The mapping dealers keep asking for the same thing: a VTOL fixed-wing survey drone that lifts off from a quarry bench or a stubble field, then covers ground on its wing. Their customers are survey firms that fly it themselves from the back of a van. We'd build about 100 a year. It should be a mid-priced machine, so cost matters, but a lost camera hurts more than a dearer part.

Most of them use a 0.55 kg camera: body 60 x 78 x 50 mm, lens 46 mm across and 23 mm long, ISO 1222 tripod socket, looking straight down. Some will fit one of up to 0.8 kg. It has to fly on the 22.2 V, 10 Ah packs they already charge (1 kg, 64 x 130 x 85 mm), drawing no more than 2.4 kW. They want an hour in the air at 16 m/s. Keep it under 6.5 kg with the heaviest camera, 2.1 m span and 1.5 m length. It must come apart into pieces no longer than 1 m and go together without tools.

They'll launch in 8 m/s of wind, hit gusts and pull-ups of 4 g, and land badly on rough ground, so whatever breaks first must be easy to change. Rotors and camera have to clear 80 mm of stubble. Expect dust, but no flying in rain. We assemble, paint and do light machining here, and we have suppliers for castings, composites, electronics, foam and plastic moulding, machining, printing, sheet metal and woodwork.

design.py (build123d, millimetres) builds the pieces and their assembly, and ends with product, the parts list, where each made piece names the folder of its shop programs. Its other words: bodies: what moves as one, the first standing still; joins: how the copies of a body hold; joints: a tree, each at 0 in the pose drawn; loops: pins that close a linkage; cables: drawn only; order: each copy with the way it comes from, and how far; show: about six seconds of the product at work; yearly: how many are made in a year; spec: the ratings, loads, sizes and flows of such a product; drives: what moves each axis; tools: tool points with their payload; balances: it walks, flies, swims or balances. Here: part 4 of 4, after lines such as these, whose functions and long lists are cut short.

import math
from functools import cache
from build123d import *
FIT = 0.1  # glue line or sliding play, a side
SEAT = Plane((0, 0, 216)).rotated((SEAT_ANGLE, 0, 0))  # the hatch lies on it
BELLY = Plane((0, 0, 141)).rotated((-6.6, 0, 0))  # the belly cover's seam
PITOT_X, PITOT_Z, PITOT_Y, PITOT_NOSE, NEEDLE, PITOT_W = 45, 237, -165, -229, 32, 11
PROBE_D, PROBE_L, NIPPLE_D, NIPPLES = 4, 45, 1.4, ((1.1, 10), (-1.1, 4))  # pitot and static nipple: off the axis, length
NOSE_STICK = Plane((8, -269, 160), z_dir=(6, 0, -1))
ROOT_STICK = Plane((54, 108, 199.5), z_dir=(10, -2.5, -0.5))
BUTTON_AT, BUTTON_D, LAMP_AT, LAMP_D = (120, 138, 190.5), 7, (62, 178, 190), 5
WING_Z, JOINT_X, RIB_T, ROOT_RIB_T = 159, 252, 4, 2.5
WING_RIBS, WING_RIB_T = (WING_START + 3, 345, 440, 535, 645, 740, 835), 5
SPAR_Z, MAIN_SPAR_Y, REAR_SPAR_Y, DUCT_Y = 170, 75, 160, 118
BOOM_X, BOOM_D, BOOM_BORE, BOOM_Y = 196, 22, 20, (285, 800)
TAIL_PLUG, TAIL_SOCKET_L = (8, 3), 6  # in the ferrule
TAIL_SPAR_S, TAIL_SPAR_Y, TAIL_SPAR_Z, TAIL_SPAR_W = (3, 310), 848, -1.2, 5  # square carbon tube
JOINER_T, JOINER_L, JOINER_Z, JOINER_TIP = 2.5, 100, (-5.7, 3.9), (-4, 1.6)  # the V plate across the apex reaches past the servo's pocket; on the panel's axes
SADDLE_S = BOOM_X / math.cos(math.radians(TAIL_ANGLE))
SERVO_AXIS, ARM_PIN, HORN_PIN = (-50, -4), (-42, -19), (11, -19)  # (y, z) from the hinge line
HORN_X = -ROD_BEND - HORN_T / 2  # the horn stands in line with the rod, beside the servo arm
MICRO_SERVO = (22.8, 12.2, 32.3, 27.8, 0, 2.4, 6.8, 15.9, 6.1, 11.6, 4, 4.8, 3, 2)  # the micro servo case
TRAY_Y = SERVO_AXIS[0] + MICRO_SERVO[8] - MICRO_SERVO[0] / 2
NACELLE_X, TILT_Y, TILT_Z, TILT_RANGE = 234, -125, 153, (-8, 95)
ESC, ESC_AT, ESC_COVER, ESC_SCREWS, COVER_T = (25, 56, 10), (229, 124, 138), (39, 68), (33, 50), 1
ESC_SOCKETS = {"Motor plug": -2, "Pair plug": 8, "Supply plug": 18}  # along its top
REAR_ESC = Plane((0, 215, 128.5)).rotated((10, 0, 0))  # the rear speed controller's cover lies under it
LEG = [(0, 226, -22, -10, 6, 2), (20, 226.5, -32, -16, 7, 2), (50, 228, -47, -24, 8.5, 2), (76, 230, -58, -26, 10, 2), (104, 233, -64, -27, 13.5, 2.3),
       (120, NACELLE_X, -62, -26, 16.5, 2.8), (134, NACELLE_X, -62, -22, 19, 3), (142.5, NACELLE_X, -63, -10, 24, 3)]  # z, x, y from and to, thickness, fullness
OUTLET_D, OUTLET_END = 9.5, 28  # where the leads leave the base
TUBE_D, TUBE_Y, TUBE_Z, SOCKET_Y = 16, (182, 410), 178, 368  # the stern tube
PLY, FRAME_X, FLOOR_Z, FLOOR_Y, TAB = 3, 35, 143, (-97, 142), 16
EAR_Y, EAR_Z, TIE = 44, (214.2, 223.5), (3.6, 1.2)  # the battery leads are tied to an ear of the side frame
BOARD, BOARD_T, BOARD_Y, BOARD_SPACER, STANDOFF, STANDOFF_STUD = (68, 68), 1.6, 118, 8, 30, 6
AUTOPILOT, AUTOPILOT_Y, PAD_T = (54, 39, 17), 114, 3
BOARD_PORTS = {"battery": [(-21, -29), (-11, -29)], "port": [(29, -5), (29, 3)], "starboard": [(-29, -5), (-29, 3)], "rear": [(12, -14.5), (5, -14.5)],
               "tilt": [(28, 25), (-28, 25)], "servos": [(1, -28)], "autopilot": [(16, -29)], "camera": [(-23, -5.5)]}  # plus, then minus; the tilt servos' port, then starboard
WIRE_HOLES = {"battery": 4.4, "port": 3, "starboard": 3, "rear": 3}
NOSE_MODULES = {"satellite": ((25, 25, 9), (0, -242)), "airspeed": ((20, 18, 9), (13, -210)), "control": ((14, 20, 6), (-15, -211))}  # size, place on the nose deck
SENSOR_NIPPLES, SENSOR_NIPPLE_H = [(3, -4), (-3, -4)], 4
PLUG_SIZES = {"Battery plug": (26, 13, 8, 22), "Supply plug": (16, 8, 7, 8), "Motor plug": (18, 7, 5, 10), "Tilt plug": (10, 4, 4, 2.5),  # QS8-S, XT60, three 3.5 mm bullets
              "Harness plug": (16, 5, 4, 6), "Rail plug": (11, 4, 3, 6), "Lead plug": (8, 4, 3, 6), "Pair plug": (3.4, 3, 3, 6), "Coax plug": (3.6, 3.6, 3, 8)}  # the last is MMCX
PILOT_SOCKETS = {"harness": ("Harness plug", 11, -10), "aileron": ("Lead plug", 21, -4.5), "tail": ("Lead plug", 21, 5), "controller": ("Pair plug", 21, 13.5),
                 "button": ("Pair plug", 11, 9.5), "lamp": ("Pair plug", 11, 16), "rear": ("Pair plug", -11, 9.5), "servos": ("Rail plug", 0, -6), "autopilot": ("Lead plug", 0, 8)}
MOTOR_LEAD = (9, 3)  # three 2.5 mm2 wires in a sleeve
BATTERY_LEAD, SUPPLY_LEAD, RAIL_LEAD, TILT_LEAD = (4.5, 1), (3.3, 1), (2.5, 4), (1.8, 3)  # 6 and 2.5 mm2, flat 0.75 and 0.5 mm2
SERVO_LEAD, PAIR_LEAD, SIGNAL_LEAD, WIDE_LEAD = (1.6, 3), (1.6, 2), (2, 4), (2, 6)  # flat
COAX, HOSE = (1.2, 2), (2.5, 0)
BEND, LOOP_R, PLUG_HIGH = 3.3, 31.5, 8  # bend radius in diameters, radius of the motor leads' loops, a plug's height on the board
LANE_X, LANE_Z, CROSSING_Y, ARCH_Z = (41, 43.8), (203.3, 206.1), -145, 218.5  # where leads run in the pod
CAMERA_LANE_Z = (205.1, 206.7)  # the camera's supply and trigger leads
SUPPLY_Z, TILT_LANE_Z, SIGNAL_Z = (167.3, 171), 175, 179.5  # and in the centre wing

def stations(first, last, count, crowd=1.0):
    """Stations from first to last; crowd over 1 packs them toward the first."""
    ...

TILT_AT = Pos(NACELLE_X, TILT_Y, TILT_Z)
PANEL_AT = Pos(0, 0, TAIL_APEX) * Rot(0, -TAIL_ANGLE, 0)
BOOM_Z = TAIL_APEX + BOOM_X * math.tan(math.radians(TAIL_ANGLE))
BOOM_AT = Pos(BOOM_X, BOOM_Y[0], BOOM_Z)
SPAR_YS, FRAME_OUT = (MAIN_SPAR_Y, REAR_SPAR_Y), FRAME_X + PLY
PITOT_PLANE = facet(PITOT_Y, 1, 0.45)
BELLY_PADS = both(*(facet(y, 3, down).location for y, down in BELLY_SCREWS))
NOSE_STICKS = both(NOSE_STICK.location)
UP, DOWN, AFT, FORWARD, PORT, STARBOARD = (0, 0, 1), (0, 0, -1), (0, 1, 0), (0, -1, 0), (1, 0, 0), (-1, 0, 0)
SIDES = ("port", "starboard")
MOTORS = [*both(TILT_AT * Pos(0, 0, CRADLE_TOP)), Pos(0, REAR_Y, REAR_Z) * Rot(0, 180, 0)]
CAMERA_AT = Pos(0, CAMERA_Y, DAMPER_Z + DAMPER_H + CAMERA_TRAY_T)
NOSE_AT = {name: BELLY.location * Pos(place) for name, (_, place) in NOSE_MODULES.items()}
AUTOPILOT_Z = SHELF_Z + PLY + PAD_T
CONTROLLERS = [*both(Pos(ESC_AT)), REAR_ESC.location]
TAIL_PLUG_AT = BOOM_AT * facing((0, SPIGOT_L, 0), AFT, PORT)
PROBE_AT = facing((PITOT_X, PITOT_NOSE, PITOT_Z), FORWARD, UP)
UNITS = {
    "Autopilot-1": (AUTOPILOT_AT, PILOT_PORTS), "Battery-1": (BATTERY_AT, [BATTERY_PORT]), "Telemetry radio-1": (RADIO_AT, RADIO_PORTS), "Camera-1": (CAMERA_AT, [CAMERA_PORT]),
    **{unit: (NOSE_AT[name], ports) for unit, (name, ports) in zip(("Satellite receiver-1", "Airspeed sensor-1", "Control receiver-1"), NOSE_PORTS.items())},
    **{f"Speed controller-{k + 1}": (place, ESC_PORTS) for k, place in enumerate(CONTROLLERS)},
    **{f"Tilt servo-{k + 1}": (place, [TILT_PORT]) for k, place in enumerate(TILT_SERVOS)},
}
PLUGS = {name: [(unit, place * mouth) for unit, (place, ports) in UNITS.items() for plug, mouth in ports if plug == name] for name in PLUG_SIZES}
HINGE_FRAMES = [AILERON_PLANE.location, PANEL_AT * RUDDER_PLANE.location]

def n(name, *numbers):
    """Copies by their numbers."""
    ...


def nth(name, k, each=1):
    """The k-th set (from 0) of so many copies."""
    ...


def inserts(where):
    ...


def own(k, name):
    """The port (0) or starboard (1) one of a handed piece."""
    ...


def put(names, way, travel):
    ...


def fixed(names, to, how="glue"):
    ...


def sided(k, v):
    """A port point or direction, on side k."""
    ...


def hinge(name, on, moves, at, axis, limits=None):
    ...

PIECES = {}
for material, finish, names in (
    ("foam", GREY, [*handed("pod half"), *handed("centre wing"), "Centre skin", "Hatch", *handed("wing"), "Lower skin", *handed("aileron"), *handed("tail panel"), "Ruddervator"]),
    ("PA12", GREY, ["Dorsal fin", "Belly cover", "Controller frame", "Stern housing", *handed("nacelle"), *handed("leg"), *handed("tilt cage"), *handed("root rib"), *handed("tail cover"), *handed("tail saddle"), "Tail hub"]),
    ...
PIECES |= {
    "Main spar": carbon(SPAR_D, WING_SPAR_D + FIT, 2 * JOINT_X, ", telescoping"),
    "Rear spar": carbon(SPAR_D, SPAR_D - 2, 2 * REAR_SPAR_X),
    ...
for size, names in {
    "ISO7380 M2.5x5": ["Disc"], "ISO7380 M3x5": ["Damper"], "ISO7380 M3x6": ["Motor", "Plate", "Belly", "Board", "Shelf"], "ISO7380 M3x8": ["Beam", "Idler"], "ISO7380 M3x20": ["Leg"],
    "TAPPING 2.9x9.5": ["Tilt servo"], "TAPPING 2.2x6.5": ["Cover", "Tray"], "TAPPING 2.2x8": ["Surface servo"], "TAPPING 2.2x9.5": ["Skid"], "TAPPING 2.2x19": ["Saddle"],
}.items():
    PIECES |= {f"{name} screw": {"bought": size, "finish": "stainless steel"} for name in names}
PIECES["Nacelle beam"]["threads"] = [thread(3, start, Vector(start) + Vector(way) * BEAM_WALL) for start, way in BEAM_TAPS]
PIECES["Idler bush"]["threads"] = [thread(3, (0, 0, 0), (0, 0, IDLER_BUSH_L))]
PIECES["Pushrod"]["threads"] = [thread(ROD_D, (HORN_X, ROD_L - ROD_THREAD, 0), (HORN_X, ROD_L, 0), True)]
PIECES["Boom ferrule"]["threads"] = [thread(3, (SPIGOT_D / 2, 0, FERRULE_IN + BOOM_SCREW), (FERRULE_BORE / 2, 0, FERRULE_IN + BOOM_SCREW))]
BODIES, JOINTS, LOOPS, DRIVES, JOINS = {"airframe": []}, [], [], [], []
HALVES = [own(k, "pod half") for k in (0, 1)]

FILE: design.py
# Pod
for frame in n("Side frame", 1, 2):
    JOINS += fixed(["Floor-1", *n("Former", 1, 2), *n("Tube ring", 1, 2), "Front deck-1", "Rear deck-1", "Main spar-1", "Rear spar-1"], frame)
for k, half in enumerate(HALVES):
    JOINS += fixed([f"Side frame-{k + 1}", "Main spar-1", "Rear spar-1", "Stern tube-1", "Stern housing-1", "Payload frame-1", "Controller frame-1"], half)
    JOINS += fixed([half, "Main spar-1", "Rear spar-1", *nth("Centre skin", k), own(k, "nacelle")], own(k, "centre wing"))
JOINS += [[*HALVES, "glue"], *fixed([*n("Tube ring", 1, 2), "Stern housing-1"], "Stern tube-1")]
JOINS += fixed(["Pitot fairing-1", "Telemetry antenna-1", "Status lamp-1"], HALVES[0]) + fixed("Arming button-1", own(0, "centre wing")) + fixed("Pitot probe-1", "Pitot fairing-1")
JOINS += fixed(n("Magnet", 1, 2), "Front deck-1") + fixed(n("Magnet", 3, 4), "Rear deck-1") + fixed(n("Magnet", 5, 6, 7, 8) + ["Dorsal fin-1"], "Hatch-1")
JOINS += [[f"Magnet-{k}", f"Magnet-{k + 4}", "magnet"] for k in (1, 2, 3, 4)] + fixed(n("Stick antenna", 1, 2), "Belly cover-1")
# The electronics sit on double-sided tape, and peel off
JOINS += fixed("Autopilot pad-1", "Shelf-1") + fixed("Autopilot-1", "Autopilot pad-1") + fixed("Telemetry radio-1", "Front deck-1")
JOINS += fixed(["Satellite receiver-1", "Airspeed sensor-1", "Control receiver-1"], "Payload frame-1") + fixed(n("Battery pad", 1, 2), "Floor-1")
# Each speed controller and its heat sink are bonded to their screwed cover with thermal epoxy
JOINS += [pair for k in (1, 2, 3) for pair in fixed([f"Speed controller-{k}", f"Heat sink-{k}"], f"Controller cover-{k}")]
# Inserts are knurled and melted in
JOINS += fixed(inserts("stern"), "Stern housing-1", "press") + fixed(inserts("lug"), "Payload frame-1", "press") + fixed(inserts("post") + inserts("trim"), "Belly cover-1", "press")
JOINS += [pair for k in (0, 1) for where, name in (("wing", "nacelle"), ("saddle", "tail saddle")) for pair in fixed(inserts(where)[k], own(k, name), "press")]
# Plugs hold by their sprung contacts, and pull out by hand
JOINS += [[f"{name}-{k + 1}", unit, "press"] for name, places in PLUGS.items() for k, (unit, _) in enumerate(places)] + [[f"Tail plug-{k}", f"Tail socket-{k}", "press"] for k in (1, 2)]
JOINS += [[strap, held, "tie"] for strap in n("Battery strap", 1, 2) for held in ("Battery-1", "Floor-1")]  # they close by hook and loop
JOINS += fixed("Cable tie-1", "Side frame-2", "tie") + fixed("Tail joiner-1", "Tail hub-1")


# The rotors that turn clockwise as seen from their nuts have left-hand studs
BELL_COPIES, CONE_NUTS = ["Motor bell-1", *n("Left-hand motor bell", 1, 2)], ["Cone nut-1", "Left-hand cone nut-1"]


def motor_parts(k):
    return [*nth("Motor base", k), *nth("Motor stator", k), *nth("Motor bearing", k, 2), BELL_COPIES[k]]


def plug_in(unit, only=None):
    """The step that pushes a unit's plugs home, or those of one kind."""
    chosen = {f"{name}-{k + 1}": mouth for name, places in PLUGS.items() for k, (owner, mouth) in enumerate(places) if owner == unit and only in (None, name)}
    return put(chosen, Plane(next(iter(chosen.values()))).z_dir, 9)


def controller_steps(k):
    """A speed controller is plugged in outside, on the slack of its leads, before its cover is screwed on."""
    (cover,), (controller,), inward = nth("Controller cover", k), nth("Speed controller", k), Plane(CONTROLLERS[k]).z_dir
    return [{"group": f"controller {k + 1}", "steps": [put(cover, -inward, 5), put(nth("Heat sink", k), -inward, 5), put(controller, inward, 5), plug_in(controller)]},
            put(f"@controller {k + 1}", -inward, 30), put(nth("Cover screw", k, 4), -inward, 10)]


def rotor(k, name, on, carried):
    """Each rotor lifts 39 N at 40 A, 0.7 N m, and 35 N on a pack that is down to 20.4 V. Hover takes 20.5 N at the rear and 19 N in front at most, 0.38 N m."""
    BODIES[name] = [BELL_COPIES[k], *carried]
    JOINTS.append(hinge(name, on, name, MOTORS[k].position, UP))
    DRIVES.append({"joint": name, "by": [*nth("Motor stator", k), BELL_COPIES[k]], "rated": 0.5, "peak": 0.7, "speed": 54000, "brake": False})


SURFACES = [f"{side} {surface}" for surface in ("aileron", "ruddervator") for side in SIDES]
SURFACE_COPIES = [own(0, "aileron"), own(1, "aileron"), *n("Ruddervator", 1, 2)]
SERVO_SWING = (-27, 27)  # gives the surface 20 degrees each way


def surface_steps(j, carrier):
    """Bodies, joints and joins of one control surface; returns the steps that fit it to its wing or panel."""
    k, name, frame = j % 2, SURFACES[j], Plane(HINGE_FRAMES[j // 2])
    outward, aft, up = (Vector(sided(k, way)) for way in (frame.x_dir, frame.y_dir, frame.z_dir))
    axis = -outward if k else outward

    def at(pin, x=0):
        return sided(k, frame.from_local_coords((x, *pin)))

    surface, (horn, tray, pushrod, clevis, keeper) = SURFACE_COPIES[j], (f"{piece}-{j + 1}" for piece in ("Horn", "Servo tray", "Pushrod", "Clevis", "Clevis keeper"))
    servo = [*nth("Surface servo", j), *nth("Surface servo output", j), *nth("Servo arm", j)]
    forks, blades, rails = nth("Hinge fork", j, 3), nth("Hinge blade", j, 3), nth("Tray rail", j, 2)
    BODIES.update({name: [surface, horn, *blades], f"{name} servo": servo[1:], f"{name} rod": [pushrod, clevis, keeper]})
    JOINTS.extend([hinge(f"{name} servo", "airframe", f"{name} servo", at(SERVO_AXIS), axis, SERVO_SWING), hinge(f"{name} rod", f"{name} servo", f"{name} rod", at(ARM_PIN), axis),
                   hinge(name, "airframe", name, at((0, 0)), axis)])
    LOOPS.append({"between": [f"{name} rod", name], "at": at(HORN_PIN, HORN_X), "axis": list(axis)})
    DRIVES.append({"joint": f"{name} servo", "by": servo[:2], "rated": 0.12, "peak": 0.35, "speed": 400, "brake": False})
    JOINS.extend(fixed([horn, *blades], surface) + fixed([*forks, *rails], carrier) + fixed(keeper, clevis, "press"))
    return [
        *(put(pair, aft, 20) for pair in zip(forks, blades)), put(surface, aft, 25), put(horn, up, 35), put(rails, -up, 10),
        {"group": f"{name} drive", "steps": [put(tray, -up, 10), put(servo, up, 30), put(nth("Surface servo screw", j, 2), outward, 10)]},
        put(f"@{name} drive", -up, 25), put(nth("Tray screw", j, 4), -up, 10),
        # The Z-bend is threaded through the servo arm; the clevis is screwed to length and sprung over the horn, and its keeper is pushed up
        {"group": f"{name} link", "steps": [put(pushrod, up, 5), put(keeper, aft, 12), put(clevis, aft, 16)]}, {"put": [f"@{name} link"], "in_place": "threaded"},
    ]


NACELLE_STEPS, WING_STEPS, PANEL_STEPS, FIELD_STEPS = [], [], [], []
for k, side in enumerate(SIDES):
    out, inboard = sided(k, PORT), sided(k, STARBOARD)
    (beam,), (cradle,), (disc,), (output,), (case,) = (nth(name, k) for name in ("Nacelle beam", "Cradle", "Servo disc", "Tilt servo output", "Tilt servo"))
    (outer,), (inner,), (ferrule,), (root,), (dowel,) = (nth(name, k) for name in ("Idler outer ring", "Idler inner ring", "Boom ferrule", "Boom root", "Ferrule pin"))
    (spar,), (pin,), (skin,), (plug,), (socket,), (tail_spar,) = (nth(name, k) for name in ("Wing spar", "Wing pin", "Lower skin", "Wing plug", "Wing socket", "Tail spar"))
    nacelle, cage, wing, rib, panel, saddle = (own(k, name) for name in ("nacelle", "tilt cage", "wing", "root rib", "tail panel", "tail saddle"))
    beam_screws = nth("Beam screw", k, 8)

    tilt = f"{side} tilt"
    BODIES[tilt] = [cradle, disc, output, outer, *nth("Spline screw", k), *nth("Disc screw", k, 4), *nth("Motor screw", k, 4), *motor_parts(k)[:-1]]
    JOINTS.append(hinge(tilt, "airframe", tilt, sided(k, TILT_AT.position), PORT, TILT_RANGE))
    DRIVES.append({"joint": tilt, "by": [case, output], "rated": 1.05, "peak": 3.2, "speed": 460, "brake": False})
    rotor(k, f"{side} rotor", tilt, [own(k, "propeller"), CONE_NUTS[k]])
    JOINS += fixed([beam, root, dowel, socket, "Main spar-1", "Rear spar-1"], nacelle) + fixed([spar, pin, skin, rib], wing) + fixed([spar, pin], rib)
    JOINS += fixed(plug, rib)  # glued while it sits in its socket
    JOINS += fixed(nth("Beam bush", k), beam) + fixed([root, dowel, *nth("Tail socket", k)], ferrule)
    JOINS += fixed(nth("Idler bush", k), cage)
    JOINS += fixed([tail_spar, own(k, "tail cover"), saddle, "Tail hub-1", "Tail joiner-1"], panel) + fixed(["Tail hub-1", "Tail joiner-1"], tail_spar)
    JOINS += fixed(outer, cradle, "press")  # an N7 seat; the flange and the idler screw locate the bearing
    JOINS += fixed(disc, output, "press")  # it slides onto the 25-tooth spline, and the spline screw keeps it

    NACELLE_STEPS += [
        put(own(k, "centre wing"), out, 220), *([] if k else [put("Arming button-1", UP, 12)]), put(nth("Centre skin", k), DOWN, 10),
        {"group": f"{side} nacelle", "steps": [
            put(nacelle, UP, 10), put(inserts("wing")[k], DOWN, 8), put(socket, out, 16), put(root, AFT, 222), put(ferrule, AFT, 50), put(dowel, UP, 40), put(nth("Tail socket", k), AFT, 10),
            {"group": f"{side} beam", "steps": [put(beam, UP, 5), put(nth("Beam bush", k), AFT, 65)]}, put(f"@{side} beam", FORWARD, 55)]},
        put(f"@{side} nacelle", out, 90),
        put(own(k, "leg"), DOWN, 35), put(nth("Leg screw", k, 2), out, 24), put(nth("Leg nut", k, 2), inboard, 8),
        {"group": f"{side} tilt unit", "steps": [
            put(cage, UP, 10), put(nth("Idler bush", k), out, 35), {"group": f"{side} tilt servo", "steps": [put([case, output], out, 5), plug_in(case)]},
            put(f"@{side} tilt servo", out, 40), put(nth("Tilt servo screw", k, 4), out, 12), put(disc, out, 8),
            {"group": f"{side} motor", "steps": [put(cradle, DOWN, 10), put(motor_parts(k), UP, 10), put(nth("Motor screw", k, 4), DOWN, 10)]},
            put(f"@{side} motor", UP, 35), put(nth("Spline screw", k), out, 12), put(nth("Disc screw", k, 4), out, 8), put([outer, inner], inboard, 8), put(nth("Idler screw", k), inboard, 12)]},
        put(f"@{side} tilt unit", FORWARD, 32), put(nth("Strap", k), UP, 5), put(beam_screws[:4], UP, 12), put(beam_screws[4::2], out, 12), put(beam_screws[5::2], inboard, 12),
    ]
    WING_STEPS += [
        {"group": f"{side} wing", "steps": [put(wing, UP, 10), put([spar, pin], DOWN, 30), put(skin, DOWN, 10), put(rib, inboard, 230), put(plug, inboard, 15), *surface_steps(k, wing)]},
        put(f"@{side} wing", out, 230), put(nth("Wing screw", k), DOWN, 10),
    ]
    along, normal = Vector(sided(k, Plane(PANEL_AT).x_dir)), Vector(sided(k, Plane(PANEL_AT).z_dir))
    PANEL_STEPS += [
        {"group": f"{side} panel", "steps": [
            put(panel, UP, 10), put(tail_spar, -normal, 15), put(own(k, "tail cover"), -normal, 10), put(saddle, FORWARD, 75), put(inserts("saddle")[k], UP, 8), put(nth("Saddle screw", k, 2), -normal, 22), *surface_steps(2 + k, panel)]},
        put(f"@{side} panel", along, JOINER_L),
    ]
    FIELD_STEPS += [put(own(k, "propeller"), UP, 25), put(CONE_NUTS[k], UP, 15)]
rotor(2, "rear rotor", "airframe", ["Rear propeller-1", "Propeller adapter-1", "Propeller nut-1"])

ORDER = [
    put("Floor-1", UP, 10), put(n("Board spacer", 1, 2, 3, 4), UP, 10), put(n("Board screw", 1, 2, 3, 4), DOWN, 10), put(n("Battery pad", 1, 2), UP, 5),
    put("Side frame-1", PORT, 10), put(n("Former", 1, 2) + n("Tube ring", 1, 2), STARBOARD, 80), put("Side frame-2", STARBOARD, 10),
    put(["Front deck-1", "Rear deck-1"], SEAT.z_dir, 10), put(n("Magnet", 1, 2, 3, 4), SEAT.z_dir, 6), put("Telemetry radio-1", -SEAT.z_dir, 20), plug_in("Telemetry radio-1"), put("Stern tube-1", AFT, 40),
    {"group": "port half", "steps": [  # its leads and hoses go in while it lies open
        put(HALVES[0], UP, 10), put("Telemetry antenna-1", ROOT_STICK.z_dir, 20), put("Status lamp-1", UP, 12),
        {"group": "pitot", "steps": [put("Pitot fairing-1", UP, 5), put("Pitot probe-1", FORWARD, 60)]}, put("@pitot", PITOT_PLANE.z_dir, 20)]},
    put("@port half", PORT, 60), put(HALVES[1], STARBOARD, 60), put(["Main spar-1", "Rear spar-1"], PORT, 510), put("Controller frame-1", -REAR_ESC.z_dir, 12),
    put("Stern housing-1", AFT, 50), put(inserts("stern"), DOWN, 50),
    {"group": "rear motor", "steps": [put("Motor plate-1", UP, 5), put(motor_parts(2), DOWN, 10), put(nth("Motor screw", 2, 4), UP, 10)]},
    put("@rear motor", DOWN, 50), put(n("Plate screw", 1, 2, 3), DOWN, 50),
    *NACELLE_STEPS,
    # The board comes in through the hatch with its leads on, and these are drawn through the open ducts to the controllers' bays
    {"put": ["Power board-1"], "path": [[0, 0, 30], [0, -18, 0], [0, 0, 65]]}, {"put": ["Cable tie-1"], "in_place": "threaded"}, *(step for k in range(3) for step in controller_steps(k)),
    put(n("Standoff", 1, 2, 3, 4), UP, 12), put("Shelf-1", UP, 60), put(n("Shelf screw", 1, 2, 3, 4), UP, 12), put("Autopilot pad-1", UP, 55), put("Autopilot-1", UP, 55), plug_in("Autopilot-1"),
    {"group": "nose deck", "steps": [put("Payload frame-1", UP, 5), *(put(insert, Plane(pad).z_dir, 8) for insert, pad in zip(inserts("lug"), BELLY_PADS)),
                                     *(step for unit in ("Satellite receiver-1", "Airspeed sensor-1", "Control receiver-1") for step in (put(unit, BELLY.z_dir, 15), plug_in(unit, "Lead plug")))]},
    put("@nose deck", -BELLY.z_dir, 40), put("Battery-1", UP, 100), {"put": n("Battery strap", 1, 2), "in_place": "threaded"},
    {"group": "payload", "steps": [
        put("Belly cover-1", DOWN, 10), *(put(f"Stick antenna-{k + 1}", Plane(stick).z_dir, 20) for k, stick in enumerate(NOSE_STICKS)), put(inserts("post") + inserts("trim"), UP, 8), put(n("Damper", 1, 2, 3, 4), UP, 10),
        {"group": "camera", "steps": [put("Camera tray-1", DOWN, 5), put("Camera-1", UP, 30), put("Camera screw-1", FORWARD, 12), plug_in("Camera-1")]},
        put("@camera", UP, 50), put(n("Damper screw", 1, 2, 3, 4), UP, 8)]},
    plug_in("Control receiver-1", "Coax plug"),  # on the antennas' leads, while the cover hangs below the pod
    put("@payload", DOWN, 90), *(put(f"Belly screw-{k + 1}", Plane(pad).z_dir, 10) for k, pad in enumerate(BELLY_PADS)),
    {"group": "tail", "steps": [put("Tail hub-1", UP, 5), put("Tail joiner-1", DOWN, 60), *PANEL_STEPS, put("Skid-1", DOWN, 10), put(n("Skid screw", 1, 2), DOWN, 16),
                                put(n("Boom", 1, 2), FORWARD, 65), put(n("Spigot screw", 1, 2, 3, 4), DOWN, 10), put(n("Boom screw", 2, 4), UP, 10)]},
    put(n("Tail plug", 1, 2), AFT, 10), put("@tail", AFT, 75), put(n("Boom screw", 1, 3), UP, 10),
    *WING_STEPS, *FIELD_STEPS, put("Propeller adapter-1", DOWN, 25), put("Rear propeller-1", DOWN, 15), put("Propeller nut-1", DOWN, 10),
    {"put": ["Battery plug-1"], "path": [[0, -PLUG_SIZES["Battery plug"][2] - 1, 0], [0, 0, 50]]},
    {"group": "hatch", "steps": [put("Hatch-1", UP, 10), put(n("Magnet", 5, 6, 7, 8), -SEAT.z_dir, 6), put("Dorsal fin-1", UP, 12)]},
    put("@hatch", SEAT.z_dir, 30),
]


def cable(lead, colour, *corners, k=0):
    """A lead on the airframe along straight runs between its corners, bent round each; k = 1 gives the starboard twin."""
    d, cores = lead
    corners = [Vector(corner) for corner in corners]
    ways = [(end - start).normalized() for start, end in zip(corners, corners[1:])]
    points = [(corners[0], ways[0])]
    for corner, before, after in zip(corners[1:], ways, ways[1:]):
        angle, radius = math.radians(before.get_angle(after)), BEND * d
        inward = (after - before * math.cos(angle)).normalized()
        start = corner - before * radius * math.tan(angle / 2)
        for a in stations(0, angle, 2 + int(angle / 0.55)):
            points.append((start + (before * math.sin(a) + inward * (1 - math.cos(a))) * radius, before * math.cos(a) + inward * math.sin(a)))
    points.append((corners[-1], ways[-1]))
    return {"d": d, "cores": cores, "finish": f"{colour} rubber", "through": [["airframe", sided(k, at), sided(k, way)] for at, way in points]}


def on(place, *point):
    return (place * Pos(point)).position


def over(point, z):
    x, y, _ = point
    return (x, y, z)


def terminal(name, k=0):
    """Where a lead meets the power board."""
    x, y = BOARD_PORTS[name][k]
    return (x, BOARD_Y + y, FLOOR_Z + BOARD_SPACER + BOARD_T + (0 if name in WIRE_HOLES else PLUG_HIGH))


def from_plug(unit, run, k=0, which=0):
    """Straight out of one of a unit's plugs."""
    place, ports = UNITS[unit]
    plug, mouth = ports[which]
    return [sided(k, on(place * mouth, 0, 0, PLUG_SIZES[plug][3] + z)) for z in (0, run)]


def on_controller(k, plug, x=0, y=0, z=0):
    """From the top of a speed controller's plug."""
    return on(CONTROLLERS[k], x, ESC_SOCKETS[plug] + y, ESC[2] + PLUG_SIZES[plug][3] + z)


def pilot_y(name):
    return AUTOPILOT_Y + PILOT_SOCKETS[name][2]


def into_pilot(name, shift=0, arch=ARCH_Z):
    """Down into a plug on the autopilot's top."""
    plug, x, _ = PILOT_SOCKETS[name]
    return [(x, pilot_y(name) + shift, z) for z in (arch, AUTOPILOT_Z + AUTOPILOT[2] + PLUG_SIZES[plug][3])]


def over_frame(name, z=SIGNAL_Z):
    """Up outside the side frame, and over it to the autopilot."""
    return [(LANE_X[0], pilot_y(name), z), (LANE_X[0], pilot_y(name), 202), (30, pilot_y(name), ARCH_Z), *into_pilot(name)]


def along_frame(lane, level, shift):
    """The end of a run along the outside of the side frame, into the harness plug."""
    y = pilot_y("harness") + shift
    return [(LANE_X[lane], y - 10, LANE_Z[level]), (27, y, ARCH_Z), *into_pilot("harness", shift)]


def from_nose(lead, unit, run, lane, joins_at, shift, k):
    """Up from a unit on the nose deck, over the camera, and aft to the autopilot."""
    start, corner = from_plug(unit, run, k)
    return cable(lead, "grey", start, corner, over(corner, LANE_Z[0]), (LANE_X[lane], joins_at, LANE_Z[0]), *along_frame(lane, 0, shift), k=k)


def from_camera(level):
    """Out of the camera's plug and through the fold above it: its supply (0) or its trigger (1)."""
    x, z = PAIR_LEAD[0] * (1 - 2 * level), CAMERA_LANE_Z[level]
    start, corner = (Vector(point) + (x, 0, 0) for point in from_plug("Camera-1", 6.8))
    return [start, corner, over(corner, z), *((*at, z) for at in CAMERA_SLACK)]


MOTOR_ENTRY = (-PLUG_SIZES["Motor plug"][1] / 2, -5)  # the wires leave the motor plug's front face
MICRO_LEAD = (-26, TRAY_Y - MICRO_SERVO[0] / 2, -3)  # where it leaves a surface servo
TAIL_SLACK = [(0, 80, 0), (0, 115, 6.3), (0, 235, 6.3), (-5.5, 235, -3.2), (-5.5, 155, -3.2), (5.5, 155, -3.2), (5.5, 315, -3.2)]  # folded in the boom, so that the plug can be reached
TAIL_LEAD = [(SADDLE_S + 1, 730, -2), (SADDLE_S + 1, 784, -1.5), (SADDLE_S - 5.8, 804, -4), (SADDLE_S - 5.8, 816, -4.2), (SADDLE_S - 5.8, TAIL_SPAR_Y, -4.55), (37, TAIL_SPAR_Y, -4.8)]  # on the panel, between spar and cover
SUPPLY_SLACK = [(186, 91), (142, 149), (98, 89)]  # zigzag in the centre wing, so that the controller comes down out of its bay
CAMERA_SLACK = [(-24, -120), (-24, -184), (6, -184), (6, -158), (22, -158), (22, -176), (LANE_X[0] - 2, -170)]  # folded on the camera, so that the belly cover comes down 100 mm

# Supply rails
#   22.2 V, 40 A in hover and 108 A peak: fused pack, QS8-S plug (the hard isolation, 110 A), 6 mm2 pair, shunts on the power board, a 2.5 mm2 pair with an XT60 plug to each speed controller
#   7.4 V, 5 A, twice: a converter on the board for each tilt servo, with its own plug (7.5 A a pole) and 0.5 mm2 lead
#   7.4 V, 2.8 A: the third converter, four-core lead (with the two tilt signals) to the autopilot's servo rail; feeds the surface servos and nothing else
#   5 V, 2 A: the fourth converter, six-core lead (with pack voltage and current) to the autopilot; feeds sensors, radios and lamp
#   7.4 V, 0.7 A: the fifth converter, with its own current limit and a 1.5 A fuse, two-core lead to the camera's plug; a short there leaves the other rails up
# Loads and inputs
#   motors, sensorless, 40 A each (36 A from the pack): a three-phase lead plugged into each speed controller, whose signal lead goes to the autopilot
#   tilt servos, 4.6 A stalled: lead from the board through centre wing, nacelle and beam; surface servos, 0.7 A: lead through the wing connector or the boom and its plug
#   arming button: the autopilot's safety input, which stops all motor and servo outputs; status lamp: an autopilot output
#   satellite receiver, airspeed sensor, control receiver, telemetry radio, the camera's trigger: one lead each to the autopilot
#   antennas: a coax lead each, with an MMCX plug
CABLES = []

for k, side in enumerate(SIDES):
    # Motor: a slack loop round the tilt unit, then through the beam and in a bow to its speed controller
    lead = cable(MOTOR_LEAD, "black", (NACELLE_X, -106, 128.4), (NACELLE_X, -65.4, 157.9), (233, 3, 156), (215, 38, 151), (229, 72, 149.8), (ESC_AT[0], 96, 152.6),
                 on_controller(0, "Motor plug", 0, *MOTOR_ENTRY), k=k)
    lead["through"][:0] = [[f"{side} tilt", sided(k, on(MOTORS[0], 0, -OUTLET_END - LOOP_R * math.sin(a), OUTLET_D / 2 - LOOP_R * (1 - math.cos(a)))), [0, -math.cos(a), -math.sin(a)]]
                           for a in map(math.radians, stations(0, 130, 5))]
    header = terminal("tilt")
    CABLES += [
        lead,
        # Tilt servo, with a bow in the nacelle that lets the servo come out of its cage; the speed controller's signal
        cable(TILT_LEAD, "brown", *from_plug("Tilt servo-1", 2.5), on(TILT_AT, 5.4, 54, 5), (239.1, 8, 156.2), (246, 22, 151), (222, 40, 156.5), (246, 54, 151), (234.3, 71, 149.8), (234.3, 80, 150),
              (238, 102, 152), (238, 102, TILT_LANE_Z), (60, 136, TILT_LANE_Z), (40, 137, TILT_LANE_Z + 1.5), over(header, TILT_LANE_Z + 1.5), header, k=k),
        cable(PAIR_LEAD, "white", on_controller(0, "Pair plug"), over(on_controller(0, "Pair plug"), SIGNAL_Z), (200, 143, SIGNAL_Z), (172, 120, SIGNAL_Z), (152, 143, SIGNAL_Z), (134, pilot_y("controller"), SIGNAL_Z),
              *over_frame("controller"), k=k),
        # Aileron servo, on each side of the wing connector
        cable(SERVO_LEAD, "brown", (JOINT_X - 12, DUCT_Y, SPAR_Z), (233, DUCT_Y, SPAR_Z), (224, pilot_y("aileron"), SIGNAL_Z), *over_frame("aileron"), k=k),
        cable(SERVO_LEAD, "brown", (JOINT_X + 11, DUCT_Y, SPAR_Z), (285, DUCT_Y, SPAR_Z - 2), (WING_RIBS[3] - 2, DUCT_Y, SPAR_Z - 3.5),
              *(on(HINGE_FRAMES[0], *at) for at in ((-44, -68.5, 0.5), (-44, -92, 0.5), (MICRO_LEAD[0], -92, MICRO_LEAD[2]), MICRO_LEAD)), k=k),
        # Ruddervator servo, on each side of the tail connector
        cable(SERVO_LEAD, "brown", on(TAIL_PLUG_AT, 0, 0, -TAIL_SOCKET_L), (BOOM_X + 4, 300, BOOM_Z), (BOOM_X + 4, 56, BOOM_Z + 2), (212, 58, 149), (215, 73, 150), (210, 131, 151),
              (210, 131, SIGNAL_Z), (192, pilot_y("tail"), SIGNAL_Z), *over_frame("tail"), k=k),
        cable(SERVO_LEAD, "brown", on(TAIL_PLUG_AT, 0, 0, 8), *(on(BOOM_AT, *at) for at in TAIL_SLACK), *(on(PANEL_AT, *at) for at in TAIL_LEAD), on(HINGE_FRAMES[1], *MICRO_LEAD), k=k),
    ]
    # The speed controller's supply
    for pole, (colour, x, z) in enumerate(zip(("red", "black"), (-3.6, 3.6), SUPPLY_Z)):
        start, end = terminal("port", pole), on_controller(0, "Supply plug", x)
        CABLES.append(cable(SUPPLY_LEAD, colour, start, over(start, z), (64, start[1], z), *((*at, z) for at in SUPPLY_SLACK[::-1]), over(end, z), end, k=k))
    # Control receiver to a nose antenna: a loop lets the belly cover down, and the plug pulls straight out below
    stick, (start, corner) = NOSE_STICK.origin, from_plug("Control receiver-1", 4.5 + 1.5 * k, which=1 + k)
    CABLES.append(cable(COAX, "grey", start, corner, (29 + 2 * k, -204, corner[2]), (16 + 2 * k, -238, corner[2] + 2), sided(k, stick - NOSE_STICK.z_dir * 6.5), sided(k, stick)))
for pole, (colour, side) in enumerate((("red", 1), ("black", -1))):
    # Battery to board: a free loop from the plug to the tie, so that the plug can be laid aside
    (_, y, z), _ = from_plug("Battery-1", 0)
    x, level, turn, end = -FRAME_OUT - BATTERY_LEAD[0] / 2, EAR_Z[0] + BATTERY_LEAD[0] * (pole + 0.5) + FIT * pole, y - 17 - 8 * pole, terminal("battery", pole)
    CABLES.append(cable(BATTERY_LEAD, colour, (-6 * side, y, z), (-6 * side, turn, z), (x, turn, level), (x, EAR_Y + 20, level), over(end, level), end))
    # Board to the rear speed controller, from under the board and slack along the belly
    start = over(terminal("rear", pole), FLOOR_Z + BOARD_SPACER)
    CABLES.append(cable(SUPPLY_LEAD, colour, start, over(start, 120), (19 * side, 158, 139), on_controller(2, "Supply plug", 12 * side, -36, 11.5),
                        on_controller(2, "Supply plug", 3.6 * side, 0, 11.5), on_controller(2, "Supply plug", 3.6 * side)))
# The 7.4 V and 5 V rails to the autopilot
for name, lead, colour, arch in (("servos", RAIL_LEAD, "red", ARCH_Z + 2), ("autopilot", WIDE_LEAD, "grey", ARCH_Z + 6)):
    CABLES.append(cable(lead, colour, terminal(name), over(terminal(name), arch), *into_pilot(name, 0, arch)))
# Rear motor: three wires through the stern tube, then down and back in a slack bend to its speed controller
for x in (-3.4, 0, 3.4):
    CABLES.append(cable(SUPPLY_LEAD, "black", on(MOTORS[2], -x, -OUTLET_END, OUTLET_D / 2), (x, 412, TUBE_Z - 2), (x, 395, TUBE_Z), (x, 170, TUBE_Z), (x, 170, 147),
                        on_controller(2, "Motor plug", x, *MOTOR_ENTRY)))
CABLES += [
    # The rear speed controller's signal
    cable(PAIR_LEAD, "white", on_controller(2, "Pair plug"), on_controller(2, "Pair plug", 0, 0, 6), (-30, 205, 153), (-24, 175, 150), (-31, 175, 192), (-31, pilot_y("rear"), 192), (-30, pilot_y("rear"), ARCH_Z),
          *into_pilot("rear")),
    # Arming button; status lamp
    cable(PAIR_LEAD, "black", over(BUTTON_AT, BUTTON_AT[2] - 8), over(BUTTON_AT, 177.1), (100, pilot_y("button"), 177.3), *over_frame("button", 177.3)),
    cable(PAIR_LEAD, "black", over(LAMP_AT, LAMP_AT[2] - 8), over(LAMP_AT, 174), (LANE_X[0], LAMP_AT[1], 174), (LANE_X[0], LAMP_AT[1], 192), *over_frame("lamp", 192)),
    # Sensors, receiver, camera and radio
    from_nose(SIGNAL_LEAD, "Airspeed sensor-1", 6, 0, -146, 0, 0),
    from_nose(WIDE_LEAD, "Satellite receiver-1", 20, 0, -152, -2, 1),
    from_nose(SIGNAL_LEAD, "Control receiver-1", 6, 1, -158, 1.5, 1),
    cable(PAIR_LEAD, "black", *from_camera(1), *along_frame(0, 1, -5)),
    cable(PAIR_LEAD, "red", *from_camera(0), (LANE_X[0] - 2, 64, CAMERA_LANE_Z[0]), (8.5, 91, 200), (8.5, 91, 176), over(terminal("camera"), 176), terminal("camera")),
    cable(SIGNAL_LEAD, "grey", *from_plug("Telemetry radio-1", 7, 1), (LANE_X[0], CROSSING_Y, LANE_Z[1] + 2), (LANE_X[0], -100, LANE_Z[1]), *along_frame(0, 1, -5.5), k=1),
    # Radio to the antenna at the wing root
    cable(COAX, "grey", *from_plug("Telemetry radio-1", 5, which=1), (LANE_X[1], CROSSING_Y, 210), (LANE_X[1], 87, LANE_Z[0]), ROOT_STICK.origin - ROOT_STICK.z_dir * 10.5, ROOT_STICK.origin),
]
# Pitot and static hose
for (off, length), (x, y), aside in zip(NIPPLES, SENSOR_NIPPLES[::-1], (1.8, -1.8)):
    start, hole = on(PROBE_AT, off, 0, -PROBE_L - length), PITOT_PLANE.origin + PITOT_PLANE.x_dir * aside
    CABLES.append(cable(HOSE, "white", start, (PITOT_X, hole.Y, start.Z), hole + PITOT_PLANE.z_dir * 0.5, hole - PITOT_PLANE.z_dir * (14 + aside),
                        *(on(NOSE_AT["airspeed"], x, y, z) for z in (45 - aside, NOSE_MODULES["airspeed"][0][2] + SENSOR_NIPPLE_H))))

ROTORS = {"port rotor": 1, "starboard rotor": -1, "rear rotor": 1}


def turns(count, rear=None):
    return {name: way * 360 * (count if rear is None or name != "rear rotor" else rear) for name, way in ROTORS.items()}


def servos(*angles):
    return {f"{name} servo": angle for name, angle in zip(SURFACES, angles)}


product = {
    "name": "Tilt-rotor VTOL survey drone",
    "yearly": 100,
    "pieces": PIECES,
    "bodies": BODIES,
    "joins": JOINS,
    "joints": JOINTS,
    "loops": LOOPS,
    "drives": DRIVES,
    "tools": [{"on": "Camera tray-1", "at": list(CAMERA_AT.position), "payload_kg": 0.8}],
    "balances": True,
    "cables": CABLES,
    "order": ORDER,
    "show": [
        {"move": turns(3), "seconds": 1, "steady": True},  # hover
        {"move": {**turns(5), "port tilt": -8, "starboard tilt": 20}, "seconds": 0.7, "steady": True},  # yaw: one rotor leans aft to its limit, the other further forward
        {"move": {**turns(9), "port tilt": 45, "starboard tilt": 45}, "seconds": 1.2, "steady": True},  # transition
        {"move": {**turns(12, 10), "port tilt": 78, "starboard tilt": 78, **servos(24, -24, 24, 24)}, "seconds": 1, "steady": True},
        {"move": {**turns(15, 10), **servos(-24, 24, -24, -24)}, "seconds": 1, "steady": True},
        {"move": {**turns(19, 13), "port tilt": 0, "starboard tilt": 0, **servos(0, 0, 0, 0)}, "seconds": 1.3, "steady": True},  # back to hover
    ],
    "spec": {
        "size": [1870, 1315, 259], "volts": 22.2, "watts": 2400,
        "grams": 4800,
        "loads": [
            {"on": "Port leg-1", "newtons": 100, "way": list(UP), "at": [LEG[0][1], sum(LEG[0][2:4]) / 2, 0]}, {"on": "Tail hub-1", "newtons": 50, "way": list(UP)},  # a hard landing
            {"on": "Port wing-1", "newtons": 62, "way": list(UP), "at": [540, MAIN_SPAR_Y, SPAR_Z]}, {"on": "Camera tray-1", "newtons": 31, "way": list(DOWN)},  # 4 g
            {"on": "Cradle-1", "newtons": 39, "way": list(UP)}, {"on": "Motor plate-1", "newtons": 39, "way": list(UP)},  # full thrust
        ],
    },
}
